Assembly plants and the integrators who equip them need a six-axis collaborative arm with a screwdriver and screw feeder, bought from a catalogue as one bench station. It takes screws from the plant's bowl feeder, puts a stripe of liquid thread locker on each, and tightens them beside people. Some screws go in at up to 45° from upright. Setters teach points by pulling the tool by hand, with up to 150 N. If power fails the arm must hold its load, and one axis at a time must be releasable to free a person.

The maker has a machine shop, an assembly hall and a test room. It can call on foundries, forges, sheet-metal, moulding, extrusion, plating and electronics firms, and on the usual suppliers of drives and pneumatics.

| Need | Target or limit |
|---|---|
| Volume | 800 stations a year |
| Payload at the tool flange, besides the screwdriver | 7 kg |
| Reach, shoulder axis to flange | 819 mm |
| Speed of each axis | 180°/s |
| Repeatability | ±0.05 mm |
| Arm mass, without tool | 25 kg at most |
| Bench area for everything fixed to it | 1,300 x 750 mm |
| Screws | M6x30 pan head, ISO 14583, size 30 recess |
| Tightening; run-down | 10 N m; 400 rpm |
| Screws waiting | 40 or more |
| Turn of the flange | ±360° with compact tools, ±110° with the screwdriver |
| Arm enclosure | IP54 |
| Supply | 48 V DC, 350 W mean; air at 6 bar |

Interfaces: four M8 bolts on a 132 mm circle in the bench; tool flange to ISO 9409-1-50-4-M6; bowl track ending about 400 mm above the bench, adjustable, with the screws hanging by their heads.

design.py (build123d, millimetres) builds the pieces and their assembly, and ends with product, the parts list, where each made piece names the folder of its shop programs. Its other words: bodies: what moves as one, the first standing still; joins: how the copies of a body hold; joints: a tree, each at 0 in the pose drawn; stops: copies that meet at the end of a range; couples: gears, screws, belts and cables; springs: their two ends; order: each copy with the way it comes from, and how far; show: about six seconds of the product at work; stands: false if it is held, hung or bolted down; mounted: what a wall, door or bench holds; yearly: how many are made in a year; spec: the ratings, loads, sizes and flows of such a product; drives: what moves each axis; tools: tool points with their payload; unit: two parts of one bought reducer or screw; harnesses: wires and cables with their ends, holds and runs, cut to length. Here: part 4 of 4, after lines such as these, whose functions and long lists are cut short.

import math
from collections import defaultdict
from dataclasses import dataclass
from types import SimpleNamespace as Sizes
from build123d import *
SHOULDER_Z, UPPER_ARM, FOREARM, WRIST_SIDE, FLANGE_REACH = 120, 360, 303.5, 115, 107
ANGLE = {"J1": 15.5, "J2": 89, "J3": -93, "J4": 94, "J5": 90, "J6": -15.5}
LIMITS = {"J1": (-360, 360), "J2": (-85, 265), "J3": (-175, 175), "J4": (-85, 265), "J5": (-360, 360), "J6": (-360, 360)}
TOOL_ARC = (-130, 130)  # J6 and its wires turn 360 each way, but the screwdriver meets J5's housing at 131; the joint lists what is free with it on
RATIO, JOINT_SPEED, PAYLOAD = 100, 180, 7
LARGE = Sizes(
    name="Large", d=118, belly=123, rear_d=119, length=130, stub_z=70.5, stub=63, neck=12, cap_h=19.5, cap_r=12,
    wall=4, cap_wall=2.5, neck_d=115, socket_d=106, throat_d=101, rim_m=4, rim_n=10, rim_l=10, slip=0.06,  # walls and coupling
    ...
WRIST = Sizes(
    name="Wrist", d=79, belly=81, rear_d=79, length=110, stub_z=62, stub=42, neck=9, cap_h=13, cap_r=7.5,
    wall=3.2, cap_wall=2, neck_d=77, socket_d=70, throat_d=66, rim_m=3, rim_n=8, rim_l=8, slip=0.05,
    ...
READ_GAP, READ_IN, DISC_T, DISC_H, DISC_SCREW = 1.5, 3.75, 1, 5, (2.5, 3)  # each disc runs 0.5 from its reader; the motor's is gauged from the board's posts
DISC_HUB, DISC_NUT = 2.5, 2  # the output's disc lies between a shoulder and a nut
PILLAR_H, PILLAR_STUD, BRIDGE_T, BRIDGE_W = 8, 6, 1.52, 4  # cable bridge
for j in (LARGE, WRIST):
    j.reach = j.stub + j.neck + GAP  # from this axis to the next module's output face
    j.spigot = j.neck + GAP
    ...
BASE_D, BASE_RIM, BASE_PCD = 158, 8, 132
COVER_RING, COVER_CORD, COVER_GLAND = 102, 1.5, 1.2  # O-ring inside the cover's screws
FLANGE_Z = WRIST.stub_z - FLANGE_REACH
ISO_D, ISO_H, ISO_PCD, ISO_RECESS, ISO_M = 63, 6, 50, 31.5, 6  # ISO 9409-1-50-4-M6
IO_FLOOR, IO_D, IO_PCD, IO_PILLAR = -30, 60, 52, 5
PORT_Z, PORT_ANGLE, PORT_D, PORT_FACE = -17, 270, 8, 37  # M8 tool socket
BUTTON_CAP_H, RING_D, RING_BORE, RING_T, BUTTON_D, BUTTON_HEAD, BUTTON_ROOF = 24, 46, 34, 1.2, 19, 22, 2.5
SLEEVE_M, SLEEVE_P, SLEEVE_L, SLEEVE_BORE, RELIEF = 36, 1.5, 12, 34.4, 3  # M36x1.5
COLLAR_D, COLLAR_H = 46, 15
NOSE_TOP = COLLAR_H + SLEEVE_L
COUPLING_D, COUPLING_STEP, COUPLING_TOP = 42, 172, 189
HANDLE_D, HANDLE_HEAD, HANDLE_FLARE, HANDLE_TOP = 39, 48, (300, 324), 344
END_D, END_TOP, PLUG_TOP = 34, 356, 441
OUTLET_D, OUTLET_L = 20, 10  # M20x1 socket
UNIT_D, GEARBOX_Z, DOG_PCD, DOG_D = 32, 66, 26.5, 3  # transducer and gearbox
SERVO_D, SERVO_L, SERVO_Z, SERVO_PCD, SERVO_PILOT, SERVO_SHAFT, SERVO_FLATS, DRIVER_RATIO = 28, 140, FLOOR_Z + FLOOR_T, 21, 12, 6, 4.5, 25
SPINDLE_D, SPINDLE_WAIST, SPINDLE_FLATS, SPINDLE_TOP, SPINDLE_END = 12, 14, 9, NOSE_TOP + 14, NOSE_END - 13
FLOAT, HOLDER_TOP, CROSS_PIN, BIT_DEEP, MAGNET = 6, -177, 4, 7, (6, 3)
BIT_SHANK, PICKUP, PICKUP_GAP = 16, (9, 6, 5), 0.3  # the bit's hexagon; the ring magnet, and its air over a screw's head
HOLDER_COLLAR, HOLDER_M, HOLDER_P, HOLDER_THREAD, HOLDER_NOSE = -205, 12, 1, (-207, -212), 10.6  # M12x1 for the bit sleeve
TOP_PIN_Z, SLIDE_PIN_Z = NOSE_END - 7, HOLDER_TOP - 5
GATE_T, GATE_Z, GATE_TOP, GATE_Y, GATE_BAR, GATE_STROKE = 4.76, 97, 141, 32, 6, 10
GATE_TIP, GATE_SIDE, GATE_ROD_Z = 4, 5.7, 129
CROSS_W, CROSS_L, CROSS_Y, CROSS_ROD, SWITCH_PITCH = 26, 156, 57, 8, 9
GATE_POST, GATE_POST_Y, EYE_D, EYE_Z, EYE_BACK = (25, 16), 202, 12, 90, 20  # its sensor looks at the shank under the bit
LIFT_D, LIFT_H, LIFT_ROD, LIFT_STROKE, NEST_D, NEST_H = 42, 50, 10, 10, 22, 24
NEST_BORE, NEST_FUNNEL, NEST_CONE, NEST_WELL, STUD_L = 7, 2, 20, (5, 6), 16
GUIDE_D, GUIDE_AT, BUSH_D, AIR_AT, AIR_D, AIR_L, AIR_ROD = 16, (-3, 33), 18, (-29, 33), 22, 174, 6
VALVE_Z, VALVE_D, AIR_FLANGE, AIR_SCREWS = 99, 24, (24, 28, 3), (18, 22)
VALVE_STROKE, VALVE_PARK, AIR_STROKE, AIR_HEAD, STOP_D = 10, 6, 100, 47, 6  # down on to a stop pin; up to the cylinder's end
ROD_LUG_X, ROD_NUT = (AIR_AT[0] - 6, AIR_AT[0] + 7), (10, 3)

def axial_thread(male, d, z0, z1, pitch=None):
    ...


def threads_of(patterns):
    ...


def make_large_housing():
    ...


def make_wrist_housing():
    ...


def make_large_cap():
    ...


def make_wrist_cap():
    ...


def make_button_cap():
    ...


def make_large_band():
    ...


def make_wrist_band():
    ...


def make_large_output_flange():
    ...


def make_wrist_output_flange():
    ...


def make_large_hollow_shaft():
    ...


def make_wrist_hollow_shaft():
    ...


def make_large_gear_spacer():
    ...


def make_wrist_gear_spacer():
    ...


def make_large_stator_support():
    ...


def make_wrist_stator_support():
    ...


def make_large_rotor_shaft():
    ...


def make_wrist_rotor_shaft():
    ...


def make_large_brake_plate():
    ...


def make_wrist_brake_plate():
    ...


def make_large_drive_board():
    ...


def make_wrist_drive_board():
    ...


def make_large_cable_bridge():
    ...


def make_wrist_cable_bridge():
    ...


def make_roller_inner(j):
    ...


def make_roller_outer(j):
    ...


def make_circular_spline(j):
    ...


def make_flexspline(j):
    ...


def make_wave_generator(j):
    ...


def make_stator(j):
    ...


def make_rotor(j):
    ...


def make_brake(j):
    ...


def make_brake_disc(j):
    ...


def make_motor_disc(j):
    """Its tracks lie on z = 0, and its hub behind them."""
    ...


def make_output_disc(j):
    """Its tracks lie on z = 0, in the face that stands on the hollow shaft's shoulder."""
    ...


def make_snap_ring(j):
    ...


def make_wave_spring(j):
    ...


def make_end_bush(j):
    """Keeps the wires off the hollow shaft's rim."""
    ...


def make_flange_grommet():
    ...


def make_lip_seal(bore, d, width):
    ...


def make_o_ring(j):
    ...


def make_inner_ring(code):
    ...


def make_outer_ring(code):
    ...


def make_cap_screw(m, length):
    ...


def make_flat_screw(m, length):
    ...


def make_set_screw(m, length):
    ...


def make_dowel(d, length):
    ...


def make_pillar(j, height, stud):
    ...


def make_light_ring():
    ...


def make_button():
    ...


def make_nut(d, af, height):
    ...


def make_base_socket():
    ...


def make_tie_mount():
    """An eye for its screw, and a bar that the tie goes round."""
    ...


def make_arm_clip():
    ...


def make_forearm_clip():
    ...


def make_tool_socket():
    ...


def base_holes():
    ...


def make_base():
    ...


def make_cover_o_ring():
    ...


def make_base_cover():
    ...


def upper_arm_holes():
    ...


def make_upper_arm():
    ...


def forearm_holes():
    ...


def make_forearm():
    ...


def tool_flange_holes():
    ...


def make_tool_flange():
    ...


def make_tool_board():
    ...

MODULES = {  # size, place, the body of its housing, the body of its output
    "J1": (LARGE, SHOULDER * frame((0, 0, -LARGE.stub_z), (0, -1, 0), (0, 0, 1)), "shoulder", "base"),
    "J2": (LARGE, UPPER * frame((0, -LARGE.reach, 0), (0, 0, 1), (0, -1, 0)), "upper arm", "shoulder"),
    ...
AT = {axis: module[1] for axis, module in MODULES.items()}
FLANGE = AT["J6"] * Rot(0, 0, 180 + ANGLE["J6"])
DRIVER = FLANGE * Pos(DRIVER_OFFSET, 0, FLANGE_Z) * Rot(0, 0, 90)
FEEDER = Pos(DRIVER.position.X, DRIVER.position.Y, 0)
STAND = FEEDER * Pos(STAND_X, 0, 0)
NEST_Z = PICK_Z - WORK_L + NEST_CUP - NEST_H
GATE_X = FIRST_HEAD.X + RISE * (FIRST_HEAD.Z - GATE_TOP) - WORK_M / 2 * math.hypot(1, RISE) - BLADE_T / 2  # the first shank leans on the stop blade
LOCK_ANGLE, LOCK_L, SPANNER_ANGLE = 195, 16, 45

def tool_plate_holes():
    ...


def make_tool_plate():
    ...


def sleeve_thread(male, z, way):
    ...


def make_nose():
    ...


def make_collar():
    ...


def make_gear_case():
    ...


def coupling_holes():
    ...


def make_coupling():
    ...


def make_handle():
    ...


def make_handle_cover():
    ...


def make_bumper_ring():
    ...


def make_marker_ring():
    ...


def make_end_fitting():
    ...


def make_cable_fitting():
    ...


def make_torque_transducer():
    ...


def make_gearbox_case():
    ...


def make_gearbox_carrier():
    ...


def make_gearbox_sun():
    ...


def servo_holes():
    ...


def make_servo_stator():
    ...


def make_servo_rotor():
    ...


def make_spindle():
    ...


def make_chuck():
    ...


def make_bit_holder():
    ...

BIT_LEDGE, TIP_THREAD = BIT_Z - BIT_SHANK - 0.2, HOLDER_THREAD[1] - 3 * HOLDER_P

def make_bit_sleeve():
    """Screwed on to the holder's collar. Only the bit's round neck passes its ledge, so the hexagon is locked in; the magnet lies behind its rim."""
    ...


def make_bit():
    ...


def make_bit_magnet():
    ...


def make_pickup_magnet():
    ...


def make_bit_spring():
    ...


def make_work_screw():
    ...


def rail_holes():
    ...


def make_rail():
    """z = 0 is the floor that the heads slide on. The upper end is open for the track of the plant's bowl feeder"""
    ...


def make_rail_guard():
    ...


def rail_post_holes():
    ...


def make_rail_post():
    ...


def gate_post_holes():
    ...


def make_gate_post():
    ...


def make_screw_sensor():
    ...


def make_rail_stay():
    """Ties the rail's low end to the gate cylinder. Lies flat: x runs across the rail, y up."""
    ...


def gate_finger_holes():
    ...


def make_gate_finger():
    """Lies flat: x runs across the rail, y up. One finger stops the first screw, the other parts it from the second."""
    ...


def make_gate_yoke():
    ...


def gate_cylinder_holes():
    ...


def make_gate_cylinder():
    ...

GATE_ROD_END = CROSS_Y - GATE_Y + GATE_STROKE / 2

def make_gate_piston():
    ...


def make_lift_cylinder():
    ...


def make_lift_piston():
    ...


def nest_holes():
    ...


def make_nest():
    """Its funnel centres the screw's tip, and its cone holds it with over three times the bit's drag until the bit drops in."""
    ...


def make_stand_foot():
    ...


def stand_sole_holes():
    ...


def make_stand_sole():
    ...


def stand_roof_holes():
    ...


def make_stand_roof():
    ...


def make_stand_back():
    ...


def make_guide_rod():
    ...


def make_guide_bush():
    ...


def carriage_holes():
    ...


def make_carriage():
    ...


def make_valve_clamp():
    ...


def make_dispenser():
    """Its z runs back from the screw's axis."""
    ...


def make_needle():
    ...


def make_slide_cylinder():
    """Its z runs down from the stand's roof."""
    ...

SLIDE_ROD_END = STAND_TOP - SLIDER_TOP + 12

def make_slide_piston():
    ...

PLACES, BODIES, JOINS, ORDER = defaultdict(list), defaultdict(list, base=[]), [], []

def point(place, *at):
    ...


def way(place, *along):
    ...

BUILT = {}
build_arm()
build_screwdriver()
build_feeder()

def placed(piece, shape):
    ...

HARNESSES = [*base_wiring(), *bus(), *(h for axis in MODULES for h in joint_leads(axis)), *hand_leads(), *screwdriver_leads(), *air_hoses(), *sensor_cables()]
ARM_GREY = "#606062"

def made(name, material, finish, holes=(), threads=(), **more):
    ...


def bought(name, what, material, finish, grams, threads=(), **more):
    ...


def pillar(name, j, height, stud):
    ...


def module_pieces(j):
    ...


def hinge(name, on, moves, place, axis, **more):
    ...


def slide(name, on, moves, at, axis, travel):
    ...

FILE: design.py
def module_joints(axis):
    j, at, fixed, turned = MODULES[axis]
    carried = axis in ("J1", "J2")  # these two housings ride on their own outputs
    sense = -1 if axis in ("J4", "J5") else 1
    on, moves = (turned, fixed) if carried else (fixed, turned)
    return [
        hinge(axis, on, moves, at * Pos(0, 0, j.roller_l / 2), way(at, 0, 0, sense), range=[limit - ANGLE[axis] for limit in (TOOL_ARC if axis == "J6" else LIMITS[axis])]),
        hinge(f"{axis} rotor", fixed, f"{axis} rotor", at * Pos(0, 0, j.stack_z), way(at, 0, 0, -sense if carried else sense)),
    ]


def plumb(out, up):
    """Shoulder, elbow and wrist angles that move the upright screwdriver out and up."""
    shoulder, elbow = math.radians(ANGLE["J2"]), math.radians(ANGLE["J3"])
    x = UPPER_ARM * math.cos(shoulder) + FOREARM * math.cos(shoulder + elbow) + out
    z = UPPER_ARM * math.sin(shoulder) + FOREARM * math.sin(shoulder + elbow) + up
    bend = -math.acos((x * x + z * z - UPPER_ARM**2 - FOREARM**2) / (2 * UPPER_ARM * FOREARM))
    lift = math.atan2(z, x) - math.atan2(FOREARM * math.sin(bend), UPPER_ARM + FOREARM * math.cos(bend))
    j2, j3 = math.degrees(lift - shoulder), math.degrees(bend - elbow)
    return {"J2": j2, "J3": j3, "J4": -j2 - j3}


if __name__ == "__main__":
    assembly = Compound(children=[
        *placed("Base", make_base()),  # Base
        *placed("Tie mount", make_tie_mount()),  # Tie mount
        *placed("Base socket", make_base_socket()),  # Base socket
        *placed("Large output flange", make_large_output_flange()),  # Large output flange
        *placed("Large hollow shaft", make_large_hollow_shaft()),  # Large hollow shaft
        *placed("Large rotor shaft", make_large_rotor_shaft()),  # Large rotor shaft
        *placed("Large gear spacer", make_large_gear_spacer()),  # Large gear spacer
        *placed("Large stator support", make_large_stator_support()),  # Large stator support
        *placed("Large shaft seal", make_lip_seal(LARGE.hub_d, LARGE.hub_d + 10, 4)),  # Large shaft seal
        *placed("Large rotor", make_rotor(LARGE)),  # Large rotor
        *placed("Large stator", make_stator(LARGE)),  # Large stator
        *placed("Large brake plate", make_large_brake_plate()),  # Large brake plate
        *placed("Large brake", make_brake(LARGE)),  # Large brake
        *placed("Large brake disc", make_brake_disc(LARGE)),  # Large brake disc
        *placed("Large motor encoder disc", make_motor_disc(LARGE)),  # Large motor encoder disc
        *placed("Large wave generator", make_wave_generator(LARGE)),  # Large wave generator
        *placed("Large housing", make_large_housing()),  # Large housing
        *placed("Large circular spline", make_circular_spline(LARGE)),  # Large circular spline
        *placed("Large roller outer ring", make_roller_outer(LARGE)),  # Large roller outer ring
        *placed("Large roller inner ring", make_roller_inner(LARGE)),  # Large roller inner ring
        *placed("Large flexspline", make_flexspline(LARGE)),  # Large flexspline
        *placed("Large output seal", make_lip_seal(*LARGE.seal)),  # Large output seal
        *placed("Large output encoder disc", make_output_disc(LARGE)),  # Large output encoder disc
        *placed("Large disc nut", make_nut(LARGE.nut_m, LARGE.nut_af, DISC_NUT)),  # Large disc nut
        *placed("Large pillar", make_pillar(LARGE, PILLAR_H, PILLAR_STUD)),  # Large pillar
        *placed("Large inner seal", make_lip_seal(*LARGE.inner_seal)),  # Large inner seal
        *placed("Large snap ring", make_snap_ring(LARGE)),  # Large snap ring
        *placed("Large wave spring", make_wave_spring(LARGE)),  # Large wave spring
        *placed("Large end bush", make_end_bush(LARGE)),  # Large end bush
        *placed("Large cable bridge", make_large_cable_bridge()),  # Large cable bridge
        *placed("Large drive board", make_large_drive_board()),  # Large drive board
        *placed("Large band", make_large_band()),  # Large band
        *placed("Upper arm", make_upper_arm()),  # Upper arm
        *placed("Arm clip", make_arm_clip()),  # Arm clip
        *placed("Forearm", make_forearm()),  # Forearm
        *placed("Forearm clip", make_forearm_clip()),  # Forearm clip
        *placed("Wrist output flange", make_wrist_output_flange()),  # Wrist output flange
        *placed("Wrist hollow shaft", make_wrist_hollow_shaft()),  # Wrist hollow shaft
        *placed("Wrist rotor shaft", make_wrist_rotor_shaft()),  # Wrist rotor shaft
        *placed("Wrist gear spacer", make_wrist_gear_spacer()),  # Wrist gear spacer
        *placed("Wrist stator support", make_wrist_stator_support()),  # Wrist stator support
        *placed("Wrist shaft seal", make_lip_seal(WRIST.hub_d, WRIST.hub_d + 10, 4)),  # Wrist shaft seal
        *placed("Wrist rotor", make_rotor(WRIST)),  # Wrist rotor
        *placed("Wrist stator", make_stator(WRIST)),  # Wrist stator
        *placed("Wrist brake plate", make_wrist_brake_plate()),  # Wrist brake plate
        *placed("Wrist brake", make_brake(WRIST)),  # Wrist brake
        *placed("Wrist brake disc", make_brake_disc(WRIST)),  # Wrist brake disc
        *placed("Wrist motor encoder disc", make_motor_disc(WRIST)),  # Wrist motor encoder disc
        *placed("Wrist wave generator", make_wave_generator(WRIST)),  # Wrist wave generator
        *placed("Wrist housing", make_wrist_housing()),  # Wrist housing
        *placed("Wrist circular spline", make_circular_spline(WRIST)),  # Wrist circular spline
        *placed("Wrist roller outer ring", make_roller_outer(WRIST)),  # Wrist roller outer ring
        *placed("Wrist roller inner ring", make_roller_inner(WRIST)),  # Wrist roller inner ring
        *placed("Wrist flexspline", make_flexspline(WRIST)),  # Wrist flexspline
        *placed("Wrist output seal", make_lip_seal(*WRIST.seal)),  # Wrist output seal
        *placed("Wrist output encoder disc", make_output_disc(WRIST)),  # Wrist output encoder disc
        *placed("Wrist disc nut", make_nut(WRIST.nut_m, WRIST.nut_af, DISC_NUT)),  # Wrist disc nut
        *placed("Wrist pillar", make_pillar(WRIST, PILLAR_H, PILLAR_STUD)),  # Wrist pillar
        *placed("Wrist inner seal", make_lip_seal(*WRIST.inner_seal)),  # Wrist inner seal
        *placed("Wrist snap ring", make_snap_ring(WRIST)),  # Wrist snap ring
        *placed("Wrist wave spring", make_wave_spring(WRIST)),  # Wrist wave spring
        *placed("Wrist end bush", make_end_bush(WRIST)),  # Wrist end bush
        *placed("Wrist cable bridge", make_wrist_cable_bridge()),  # Wrist cable bridge
        *placed("Wrist drive board", make_wrist_drive_board()),  # Wrist drive board
        *placed("Wrist band", make_wrist_band()),  # Wrist band
        *placed("Flange grommet", make_flange_grommet()),  # Flange grommet
        *placed("Tool flange", make_tool_flange()),  # Tool flange
        *placed("Short pillar", make_pillar(WRIST, IO_PILLAR, IO_PILLAR)),  # Short pillar
        *placed("Tool board", make_tool_board()),  # Tool board
        *placed("Tool socket", make_tool_socket()),  # Tool socket
        *placed("Large O-ring", make_o_ring(LARGE)),  # Large O-ring
        *placed("Large cap", make_large_cap()),  # Large cap
        *placed("Large sealing screw", make_cap_screw(LARGE.m, LARGE.cap_screw)),  # Large sealing screw
        *placed("Wrist O-ring", make_o_ring(WRIST)),  # Wrist O-ring
        *placed("Wrist cap", make_wrist_cap()),  # Wrist cap
        *placed("Wrist sealing screw", make_cap_screw(WRIST.m, WRIST.cap_screw)),  # Wrist sealing screw
        *placed("Button cap", make_button_cap()),  # Button cap
        *placed("Button", make_button()),  # Button
        *placed("Button nut", make_nut(BUTTON_D, BUTTON_HEAD, -2.5)),  # Button nut
        *placed("Light ring", make_light_ring()),  # Light ring
        *placed("Cover O-ring", make_cover_o_ring()),  # Cover O-ring
        *placed("Base cover", make_base_cover()),  # Base cover
        *placed("Tool plate", make_tool_plate()),  # Tool plate
        *placed("Nose", make_nose()),  # Nose
        *placed("Spindle", make_spindle()),  # Spindle
        *placed("Chuck", make_chuck()),  # Chuck
        *placed("Bit spring", make_bit_spring()),  # Bit spring
        *placed("Bit holder", make_bit_holder()),  # Bit holder
        *placed("Bit magnet", make_bit_magnet()),  # Bit magnet
        *placed("Bit", make_bit()),  # Bit
        *placed("Bit sleeve", make_bit_sleeve()),  # Bit sleeve
        *placed("Pickup magnet", make_pickup_magnet()),  # Pickup magnet
        *placed("Collar", make_collar()),  # Collar
        *placed("Torque transducer", make_torque_transducer()),  # Torque transducer
        *placed("Gearbox case", make_gearbox_case()),  # Gearbox case
        *placed("Gearbox carrier", make_gearbox_carrier()),  # Gearbox carrier
        *placed("Gearbox sun", make_gearbox_sun()),  # Gearbox sun
        *placed("Gear case", make_gear_case()),  # Gear case
        *placed("Coupling", make_coupling()),  # Coupling
        *placed("Servo stator", make_servo_stator()),  # Servo stator
        *placed("Servo rotor", make_servo_rotor()),  # Servo rotor
        *placed("Handle", make_handle()),  # Handle
        *placed("Handle cover", make_handle_cover()),  # Handle cover
        *placed("Bumper ring", make_bumper_ring()),  # Bumper ring
        *placed("Marker ring", make_marker_ring()),  # Marker ring
        *placed("End fitting", make_end_fitting()),  # End fitting
        *placed("Cable fitting", make_cable_fitting()),  # Cable fitting
        *placed("Picked screw", make_work_screw()),  # Picked screw
        *placed("Rail", make_rail()),  # Rail
        *placed("Rail guard", make_rail_guard()),  # Rail guard
        *placed("Pick sensor", make_screw_sensor()),  # Pick sensor
        *placed("Rail post", make_rail_post()),  # Rail post
        *placed("Gate post", make_gate_post()),  # Gate post
        *placed("Gate cylinder", make_gate_cylinder()),  # Gate cylinder
        *placed("Gate piston", make_gate_piston()),  # Gate piston
        *placed("Gate finger", make_gate_finger()),  # Gate finger
        *placed("Gate yoke", make_gate_yoke()),  # Gate yoke
        *placed("Rail stay", make_rail_stay()),  # Rail stay
        *placed("Queued screw", make_work_screw()),  # Queued screw
        *placed("Lift cylinder", make_lift_cylinder()),  # Lift cylinder
        *placed("Lift piston", make_lift_piston()),  # Lift piston
        *placed("Nest", make_nest()),  # Nest
        *placed("Stand foot", make_stand_foot()),  # Stand foot
        *placed("Stand sole", make_stand_sole()),  # Stand sole
        *placed("Guide rod", make_guide_rod()),  # Guide rod
        *placed("Carriage", make_carriage()),  # Carriage
        *placed("Guide bush", make_guide_bush()),  # Guide bush
        *placed("Stand roof", make_stand_roof()),  # Stand roof
        *placed("Stand back", make_stand_back()),  # Stand back
        *placed("Slide cylinder", make_slide_cylinder()),  # Slide cylinder
        *placed("Slide piston", make_slide_piston()),  # Slide piston
        *placed("Rod nut", make_nut(AIR_ROD, *ROD_NUT)),  # Rod nut
        *placed("Valve clamp", make_valve_clamp()),  # Valve clamp
        *placed("Dispenser", make_dispenser()),  # Dispenser
        *placed("Needle", make_needle()),  # Needle
        *placed("Bearing 6701 inner", make_inner_ring("6701")),  # Bearing 6701 inner
        *placed("Bearing 6701 outer", make_outer_ring("6701")),  # Bearing 6701 outer
        *placed("Bearing 6704 inner", make_inner_ring("6704")),  # Bearing 6704 inner
        *placed("Bearing 6704 outer", make_outer_ring("6704")),  # Bearing 6704 outer
        *placed("Bearing 6706 inner", make_inner_ring("6706")),  # Bearing 6706 inner
        *placed("Bearing 6706 outer", make_outer_ring("6706")),  # Bearing 6706 outer
        *placed("Bearing 6801 inner", make_inner_ring("6801")),  # Bearing 6801 inner
        *placed("Bearing 6801 outer", make_outer_ring("6801")),  # Bearing 6801 outer
        *placed("Bearing 6803 inner", make_inner_ring("6803")),  # Bearing 6803 inner
        *placed("Bearing 6803 outer", make_outer_ring("6803")),  # Bearing 6803 outer
        *placed("Bearing 6805 inner", make_inner_ring("6805")),  # Bearing 6805 inner
        *placed("Bearing 6805 outer", make_outer_ring("6805")),  # Bearing 6805 outer
        *placed("Dowel 2x6", make_dowel(2, 6)),  # Dowel 2x6
        *placed("Dowel 3x6", make_dowel(3, 6)),  # Dowel 3x6
        *placed("Dowel 3x9", make_dowel(3, 9)),  # Dowel 3x9
        *placed("Dowel 4x8", make_dowel(4, 8)),  # Dowel 4x8
        *placed("Dowel 4x12", make_dowel(4, 12)),  # Dowel 4x12
        *placed("Dowel 4x20", make_dowel(4, 20)),  # Dowel 4x20
        *placed("Dowel 6x16", make_dowel(6, 16)),  # Dowel 6x16
        *placed("Screw M2x6", make_cap_screw(2, 6)),  # Screw M2x6
        *placed("Screw M2.5x5", make_cap_screw(2.5, 5)),  # Screw M2.5x5
        *placed("Screw M2.5x8", make_cap_screw(2.5, 8)),  # Screw M2.5x8
        *placed("Screw M2.5x12", make_cap_screw(2.5, 12)),  # Screw M2.5x12
        *placed("Screw M2.5x16", make_cap_screw(2.5, 16)),  # Screw M2.5x16
        *placed("Screw M3x6", make_cap_screw(3, 6)),  # Screw M3x6
        *placed("Screw M3x8", make_cap_screw(3, 8)),  # Screw M3x8
        *placed("Screw M3x10", make_cap_screw(3, 10)),  # Screw M3x10
        *placed("Screw M3x12", make_cap_screw(3, 12)),  # Screw M3x12
        *placed("Screw M3x16", make_cap_screw(3, 16)),  # Screw M3x16
        *placed("Screw M3x20", make_cap_screw(3, 20)),  # Screw M3x20
        *placed("Screw M3x25", make_cap_screw(3, 25)),  # Screw M3x25
        *placed("Screw M3x30", make_cap_screw(3, 30)),  # Screw M3x30
        *placed("Screw M3x40", make_cap_screw(3, 40)),  # Screw M3x40
        *placed("Screw M4x12", make_cap_screw(4, 12)),  # Screw M4x12
        *placed("Screw M4x16", make_cap_screw(4, 16)),  # Screw M4x16
        *placed("Screw M4x20", make_cap_screw(4, 20)),  # Screw M4x20
        *placed("Screw M4x45", make_cap_screw(4, 45)),  # Screw M4x45
        *placed("Screw M5x16", make_cap_screw(5, 16)),  # Screw M5x16
        *placed("Screw M5x30", make_cap_screw(5, 30)),  # Screw M5x30
        *placed("Screw M5x50", make_cap_screw(5, 50)),  # Screw M5x50
        *placed("Screw M6x16", make_cap_screw(6, 16)),  # Screw M6x16
        *placed("Flat screw M3x8", make_flat_screw(3, 8)),  # Flat screw M3x8
        *placed("Flat screw M3x10", make_flat_screw(3, 10)),  # Flat screw M3x10
        *placed("Flat screw M3x12", make_flat_screw(3, 12)),  # Flat screw M3x12
        *placed("Flat screw M4x10", make_flat_screw(4, 10)),  # Flat screw M4x10
        *placed("Earth screw", make_cap_screw(4, 6)),  # Earth screw
        *placed("Lock screw", make_set_screw(6, LOCK_L)),  # Lock screw
        *placed("Nest stud", make_set_screw(5, STUD_L)),  # Nest stud
        *placed("Disc screw", make_set_screw(*DISC_SCREW)),  # Disc screw
    ])

product = {
    "name": "Six-axis collaborative arm with screwdriver and screw feeder",
    "yearly": 800,
    "pieces": {
        **module_pieces(LARGE),
        **module_pieces(WRIST),
        **made("Base", "aluminium A356", ARM_GREY + " paint", base_holes()),
        **made("Base cover", "aluminium 5052-H32", "aluminium"),
        **made("Upper arm", "aluminium A356", ARM_GREY + " paint", upper_arm_holes()),
        **made("Forearm", "aluminium A356", ARM_GREY + " paint", forearm_holes()),
        **made("Button cap", "PC-ABS", ARM_GREY + " plastic"),
        **made("Tool flange", "aluminium 6061-T6", ARM_GREY + " anodised", tool_flange_holes()),
        **made("Tool board", "FR4", "green"),
        **bought("Base socket", "M23 flange socket, 12 pins, 8 A each, with gasket, sold with its leads", "brass", "nickel", 55),
        **bought("Tie mount", "cable tie mount with an M3 eye", "PA6", "white plastic", 0.5),
        **bought("Flange grommet", f"split strain-relief grommet for a {WRIST.tube_bore} mm bore", "rubber NBR", "black rubber", 0.6),
        **bought("Arm clip", "self-adhesive cable clip, 5 mm", "PA6", "white plastic", 0.6),
        **bought("Forearm clip", "self-adhesive cable clip, 5 mm", "PA6", "white plastic", 0.6),
        **bought("Tool socket", "M8 panel socket, 8 pins, with leads", "brass", "blackened steel", 3, [axial_thread(True, PORT_D, 0, -6, 0.5)]),
        **bought("Button", "flat push button 19 mm, IP65, with leads", "stainless steel", "#38383a paint", 12, [axial_thread(True, BUTTON_D, 0, -9, 1)]),
        **bought("Button nut", "thin nut M19x1", "brass", "nickel", 3, [axial_thread(False, BUTTON_D, 0, -2.5, 1)]),
        **bought("Light ring", "self-adhesive LED ring 46 mm, 5 V 0.5 W, smoked, with leads", "PC", "#48484a plastic", 1.2),
        **pillar("Short pillar", WRIST, IO_PILLAR, IO_PILLAR),
        **made("Tool plate", "aluminium 6061-T6", "#e878e8 anodised", tool_plate_holes()),
        **made("Nose", "aluminium 7075-T6", "aluminium", threads=[axial_thread(True, SLEEVE_M, NOSE_TOP, 0, SLEEVE_P)]),
        **made("Collar", "brass C360", "brass", threads=[axial_thread(False, SLEEVE_M, 0, COLLAR_H, SLEEVE_P)]),
        **made("Gear case", "aluminium 6063-T6", "#22282c anodised", threads=[sleeve_thread(False, COLLAR_H, 1)]),
        **made("Coupling", "aluminium 7075-T6", "aluminium", coupling_holes(), [sleeve_thread(True, COUPLING_TOP, 1)]),
        **made("Handle", "aluminium 6061-T6", "#202020 anodised", threads=[sleeve_thread(False, COUPLING_TOP, 1), sleeve_thread(False, HANDLE_TOP, -1)]),
        **made("Handle cover", "aluminium 6061-T6", "aluminium"),
        **made("Bumper ring", "silicone", "black rubber"),
        **bought("Marker ring", "tool marking ring 38 x 4.5", "silicone", "#e8e810 rubber", 2.5),
        **made("End fitting", "aluminium 6061-T6", "aluminium", threads=[sleeve_thread(True, HANDLE_TOP, -1), axial_thread(False, OUTLET_D, END_TOP, END_TOP - OUTLET_L, 1)]),
        **made("Spindle", "alloy steel 42CrMo4", "steel"),
        **made("Chuck", "stainless steel 303", "stainless steel"),
        **made("Bit holder", "alloy steel 42CrMo4", "steel", threads=[axial_thread(True, HOLDER_M, *HOLDER_THREAD, HOLDER_P)]),
        **made("Bit sleeve", "stainless steel 303", "stainless steel", threads=[axial_thread(False, HOLDER_M, HOLDER_COLLAR, TIP_THREAD, HOLDER_P)]),
        **made("Bit spring", "spring steel", "steel"),
        **bought("Bit", "hexalobular bit T30 x 25, ISO 1173 C6.3", "steel", "steel", 6),
        **bought("Cable fitting", "M20x1 tool connector, 12 pins, screened, its shell turning round the insert, with cable clamp and boot", "aluminium", "aluminium", 110, [axial_thread(True, OUTLET_D, 0, -OUTLET_L, 1)]),
        **bought("Torque transducer", "hollow reaction torque transducer 15 Nm, calibrated, with amplifier (0 to 10 V) and screened cable", "steel", "steel", 120),
        **bought("Gearbox case", GEARBOX := f"two-stage planetary gearbox {UNIT_D} mm, {DRIVER_RATIO}:1", "steel", "blackened steel", 230),
        **bought("Gearbox carrier", GEARBOX, "steel", "steel", 160),
        **bought("Gearbox sun", GEARBOX, "steel", "steel", 14),
        **bought("Servo stator", SERVO := f"brushless servo motor {SERVO_D} mm, 48 V 200 W, with angle sensor", "steel", "black", 400, threads_of(servo_holes())),
        **bought("Servo rotor", SERVO, "steel", "steel", 120),
        **made("Rail", "aluminium 6061-T6", "#7a3808 anodised", rail_holes()),
        **made("Rail guard", "aluminium 5052-H32", "#7a3808 anodised"),
        **made("Gate finger", "alloy steel 42CrMo4", "#5058b8 paint", gate_finger_holes()),
        **made("Gate yoke", "aluminium 6061-T6", "#e06c68 anodised"),
        **made("Nest", "stainless steel 420", "stainless steel", nest_holes()),
        **made("Stand foot", "aluminium 6061-T6", "#484848 anodised"),
        **made("Stand sole", "aluminium 6061-T6", "#08d010 anodised", stand_sole_holes()),
        **made("Stand back", "aluminium 6061-T6", "#08d010 anodised"),
        **made("Stand roof", "aluminium 6061-T6", "#08d010 anodised", stand_roof_holes()),
        **made("Carriage", "aluminium 6061-T6", "aluminium", carriage_holes()),
        **made("Valve clamp", "aluminium 6061-T6", "aluminium"),
        **made("Rail post", "aluminium 6061-T6", "aluminium", rail_post_holes()),
        **made("Gate post", "stainless steel 303", "stainless steel", gate_post_holes()),
        **made("Rail stay", "aluminium 6061-T6", "#5058b8 anodised"),
        **bought("Pickup magnet", "ring magnet {}x{}x{}, neodymium".format(*PICKUP), "neodymium magnet", "nickel", 1.3),
        "Bit magnet": {"bought": "MAGNET {}x{}".format(*MAGNET)},
        **bought("Pick sensor", "laser proximity sensor M12x1, 300 mm, with background suppression, lock nut and cable", "brass", "nickel", 25, [axial_thread(True, EYE_D, 0, -GATE_POST[0], 1)]),
        **bought("Guide rod", "hardened chromed linear shaft 16 g6, cut to length", "steel", "chrome", 279),
        **bought("Guide bush", "wrapped plain bush 16x18x20, ISO 3547", "bronze", "bronze", 9),
        **bought("Dispenser", "thread-locker dispensing valve with barrel, 6 bar", "PP", "#e0d808 plastic", 160),
        **bought("Needle", "tapered dispensing tip, Luer", "PP", "#1820b0 plastic", 1),
        **bought("Gate cylinder", GATE_AIR := "guided air cylinder with stroke screw and two-point switch, bore 16, set to 10, 6 bar", "aluminium", "#8a8a8c anodised", 220, threads_of(gate_cylinder_holes())),
        **bought("Gate piston", GATE_AIR, "steel", "chrome", 22, [axial_thread(False, 2.5, GATE_ROD_END, GATE_ROD_END - 8)]),
        **bought("Lift cylinder", LIFT_AIR := "non-rotating compact air cylinder with two-point switch, bore 20, stroke 10, 6 bar", "aluminium", "#707072 paint", 140),
        **bought("Lift piston", LIFT_AIR, "steel", "chrome", 28, [axial_thread(False, 5, NEST_Z, NEST_Z - 10)]),
        **bought("Slide cylinder", SLIDE_AIR := f"round air cylinder with front flange, throttle and two-point switch, bore 16, stroke {AIR_STROKE}, 6 bar", "stainless steel", "#707072 paint", 135),
        **bought("Slide piston", SLIDE_AIR, "steel", "chrome", 55, [axial_thread(True, AIR_ROD, SLIDE_ROD_END - 16, SLIDE_ROD_END)]),
        **bought("Queued screw", "hexalobular pan head screw M6x30, the work", "steel", "steel", 9, prop=True),
        **bought("Picked screw", "hexalobular pan head screw M6x30 with thread locker, the work", "steel", "#0c8018 paint", 9, prop=True),
        "Earth screw": {"bought": "ISO4762 M4x6"},
        "Lock screw": {"bought": f"ISO4026 M6x{LOCK_L}"},
        "Rod nut": {"bought": f"ISO4035 M{AIR_ROD}"},
        "Nest stud": {"bought": f"ISO4026 M5x{STUD_L}"},
        "Disc screw": {"bought": "ISO4026 M{}x{}".format(*DISC_SCREW)},
        "Cover O-ring": {"bought": f"ORING {COVER_RING}x{COVER_CORD}", "material": "rubber NBR"},
        **{name: {"bought": f"ISO4762 {name.split()[-1]} 12.9"} for name in PLACES if name.startswith("Screw")},
        **{name: {"bought": "ISO10642 " + name.split()[-1]} for name in PLACES if name.startswith("Flat screw")},
        **{name: {"bought": "ISO2338 " + name.split()[-1]} for name in PLACES if name.startswith("Dowel")},
        **bought("Dowel 4x20", "hardened dowel pin 4 m6 x 20, ISO 8734, 550 to 650 HV", "bearing steel 100Cr6", "steel", 2),
        **{name: {"bought": "BEARING " + name.split()[1]} for name in PLACES if name.startswith("Bearing 68")},
        **{name: {"bought": f"thin-section ball bearing {name.split()[1]}-ZZ", "material": "steel", "finish": "steel"} for name in PLACES if name.startswith("Bearing 67")},
    },
    "bodies": dict(BODIES),
    "joins": JOINS,
    "joints": [
        *(joint for axis in MODULES for joint in module_joints(axis)),
        hinge("spindle", "flange", "spindle", DRIVER, way(DRIVER, 0, 0, -1)),
        hinge("driver rotor", "flange", "driver rotor", DRIVER * Pos(0, 0, SERVO_Z), way(DRIVER, 0, 0, -1)),
        slide("bit float", "spindle", "bit", point(DRIVER, 0, 0, SLIDE_PIN_Z), way(DRIVER), [0, FLOAT]),
        slide("gate", "base", "gate", point(FEEDER, GATE_X, CROSS_Y, GATE_ROD_Z), [0, 1, 0], [0, GATE_STROKE]),
        slide("lifter", "base", "lifter", point(FEEDER, 0, 0, LIFT_H), [0, 0, 1], [-LIFT_STROKE, 0]),
        slide("dispenser", "base", "carriage", point(STAND, *GUIDE_AT, VALVE_Z), [0, 0, 1], [-VALVE_STROKE, VALVE_PARK]),
    ],
    "stops": [
        *({"joint": "bit float", "at": at, "between": ["Bit holder-1", "Dowel 4x20-2"]} for at in (0, FLOAT)),
        *({"joint": "gate", "at": at, "between": ["Gate piston-1", "Gate cylinder-1"]} for at in (0, GATE_STROKE)),
        *({"joint": "lifter", "at": at, "between": ["Lift piston-1", "Lift cylinder-1"]} for at in (-LIFT_STROKE, 0)),
        {"joint": "dispenser", "at": -VALVE_STROKE, "between": ["Carriage-1", f"Dowel {STOP_D}x16-2"]},
        {"joint": "dispenser", "at": VALVE_PARK, "between": ["Slide piston-1", "Slide cylinder-1"]},
    ],
    "couples": [
        *({"follows": f"{axis} rotor", "drive": axis, "ratio": -RATIO, "between": [c.cam, c.cup], "unit": True} for axis, c in BUILT.items()),
        {"follows": "driver rotor", "drive": "spindle", "ratio": DRIVER_RATIO, "between": ["Gearbox sun-1", "Gearbox carrier-1"], "unit": True},
    ],
    "springs": [{"copy": "Bit spring-1", "from": ["spindle", point(DRIVER, 0, 0, SPINDLE_END)], "to": ["bit", point(DRIVER, 0, 0, HOLDER_TOP)]}],
    "drives": [
        *({"joint": axis, "by": [c.stator, c.rotor], "rated": MODULES[axis][0].rated, "peak": MODULES[axis][0].peak, "speed": JOINT_SPEED, "brake": True} for axis, c in BUILT.items()),
        {"joint": "spindle", "by": ["Servo stator-1", "Servo rotor-1"], "rated": 3, "peak": 12, "speed": 3000},
        {"joint": "gate", "by": ["Gate cylinder-1", "Gate piston-1"], "rated": 75, "peak": 90, "speed": 200},
        {"joint": "lifter", "by": ["Lift cylinder-1", "Lift piston-1"], "rated": 100, "peak": 120, "speed": 200},
        {"joint": "dispenser", "by": ["Slide cylinder-1", "Slide piston-1"], "rated": 85, "peak": 100, "speed": 100},
    ],

    "tools": [{"on": "Tool flange-1", "at": point(FLANGE, 0, 0, FLANGE_Z), "payload_kg": PAYLOAD}],
    "harnesses": HARNESSES,
    "order": ORDER,
    "show": [
        {"move": {"dispenser": -VALVE_STROKE}, "seconds": 0.4},  # a stripe of thread locker goes on
        {"move": {"lifter": -LIFT_STROKE}, "seconds": 0.2},
        *({"move": plumb(0, up), "seconds": 0.12, "steady": True} for up in (13, 26, 40)),  # the screw leaves the rail
        {"move": {**plumb(0, 150), "dispenser": VALVE_PARK}, "seconds": 0.5},  # the needle takes shelter
        {"move": {**plumb(120, -50), "J1": -70, "J6": 60, "gate": GATE_STROKE}, "seconds": 1.2},  # to the work
        {"move": {**plumb(120, -80), "spindle": 2160}, "seconds": 1, "steady": True},  # the arm follows the thread
        {"move": {**plumb(60, 150), "J1": -45, "J5": 45, "J6": 0, "gate": 0}, "seconds": 1.1},  # tilted for a side screw
        {"move": {**plumb(0, 150), "J1": 0, "J5": 0}, "seconds": 0.9},
        {"move": plumb(0, 40), "seconds": 0.5},
        *({"move": plumb(0, up), "seconds": 0.12, "steady": True} for up in (26, 13, 0)),
        {"move": {"lifter": 0, "dispenser": 0}, "seconds": 0.2},
    ],
    "stands": False,
    "mounted": ["Base-1", "Stand foot-1", "Lift cylinder-1", "Gate post-1", "Rail post-1"],
    "spec": {
        "grams": 22000 + 2700 + 2800,
        "volts": 48, "watts": 350, "ip": 54,
        "mates": [["Base-1", f"PCD {BASE_PCD}"], ["Tool flange-1", f"PCD {ISO_PCD}"]],
    },
}
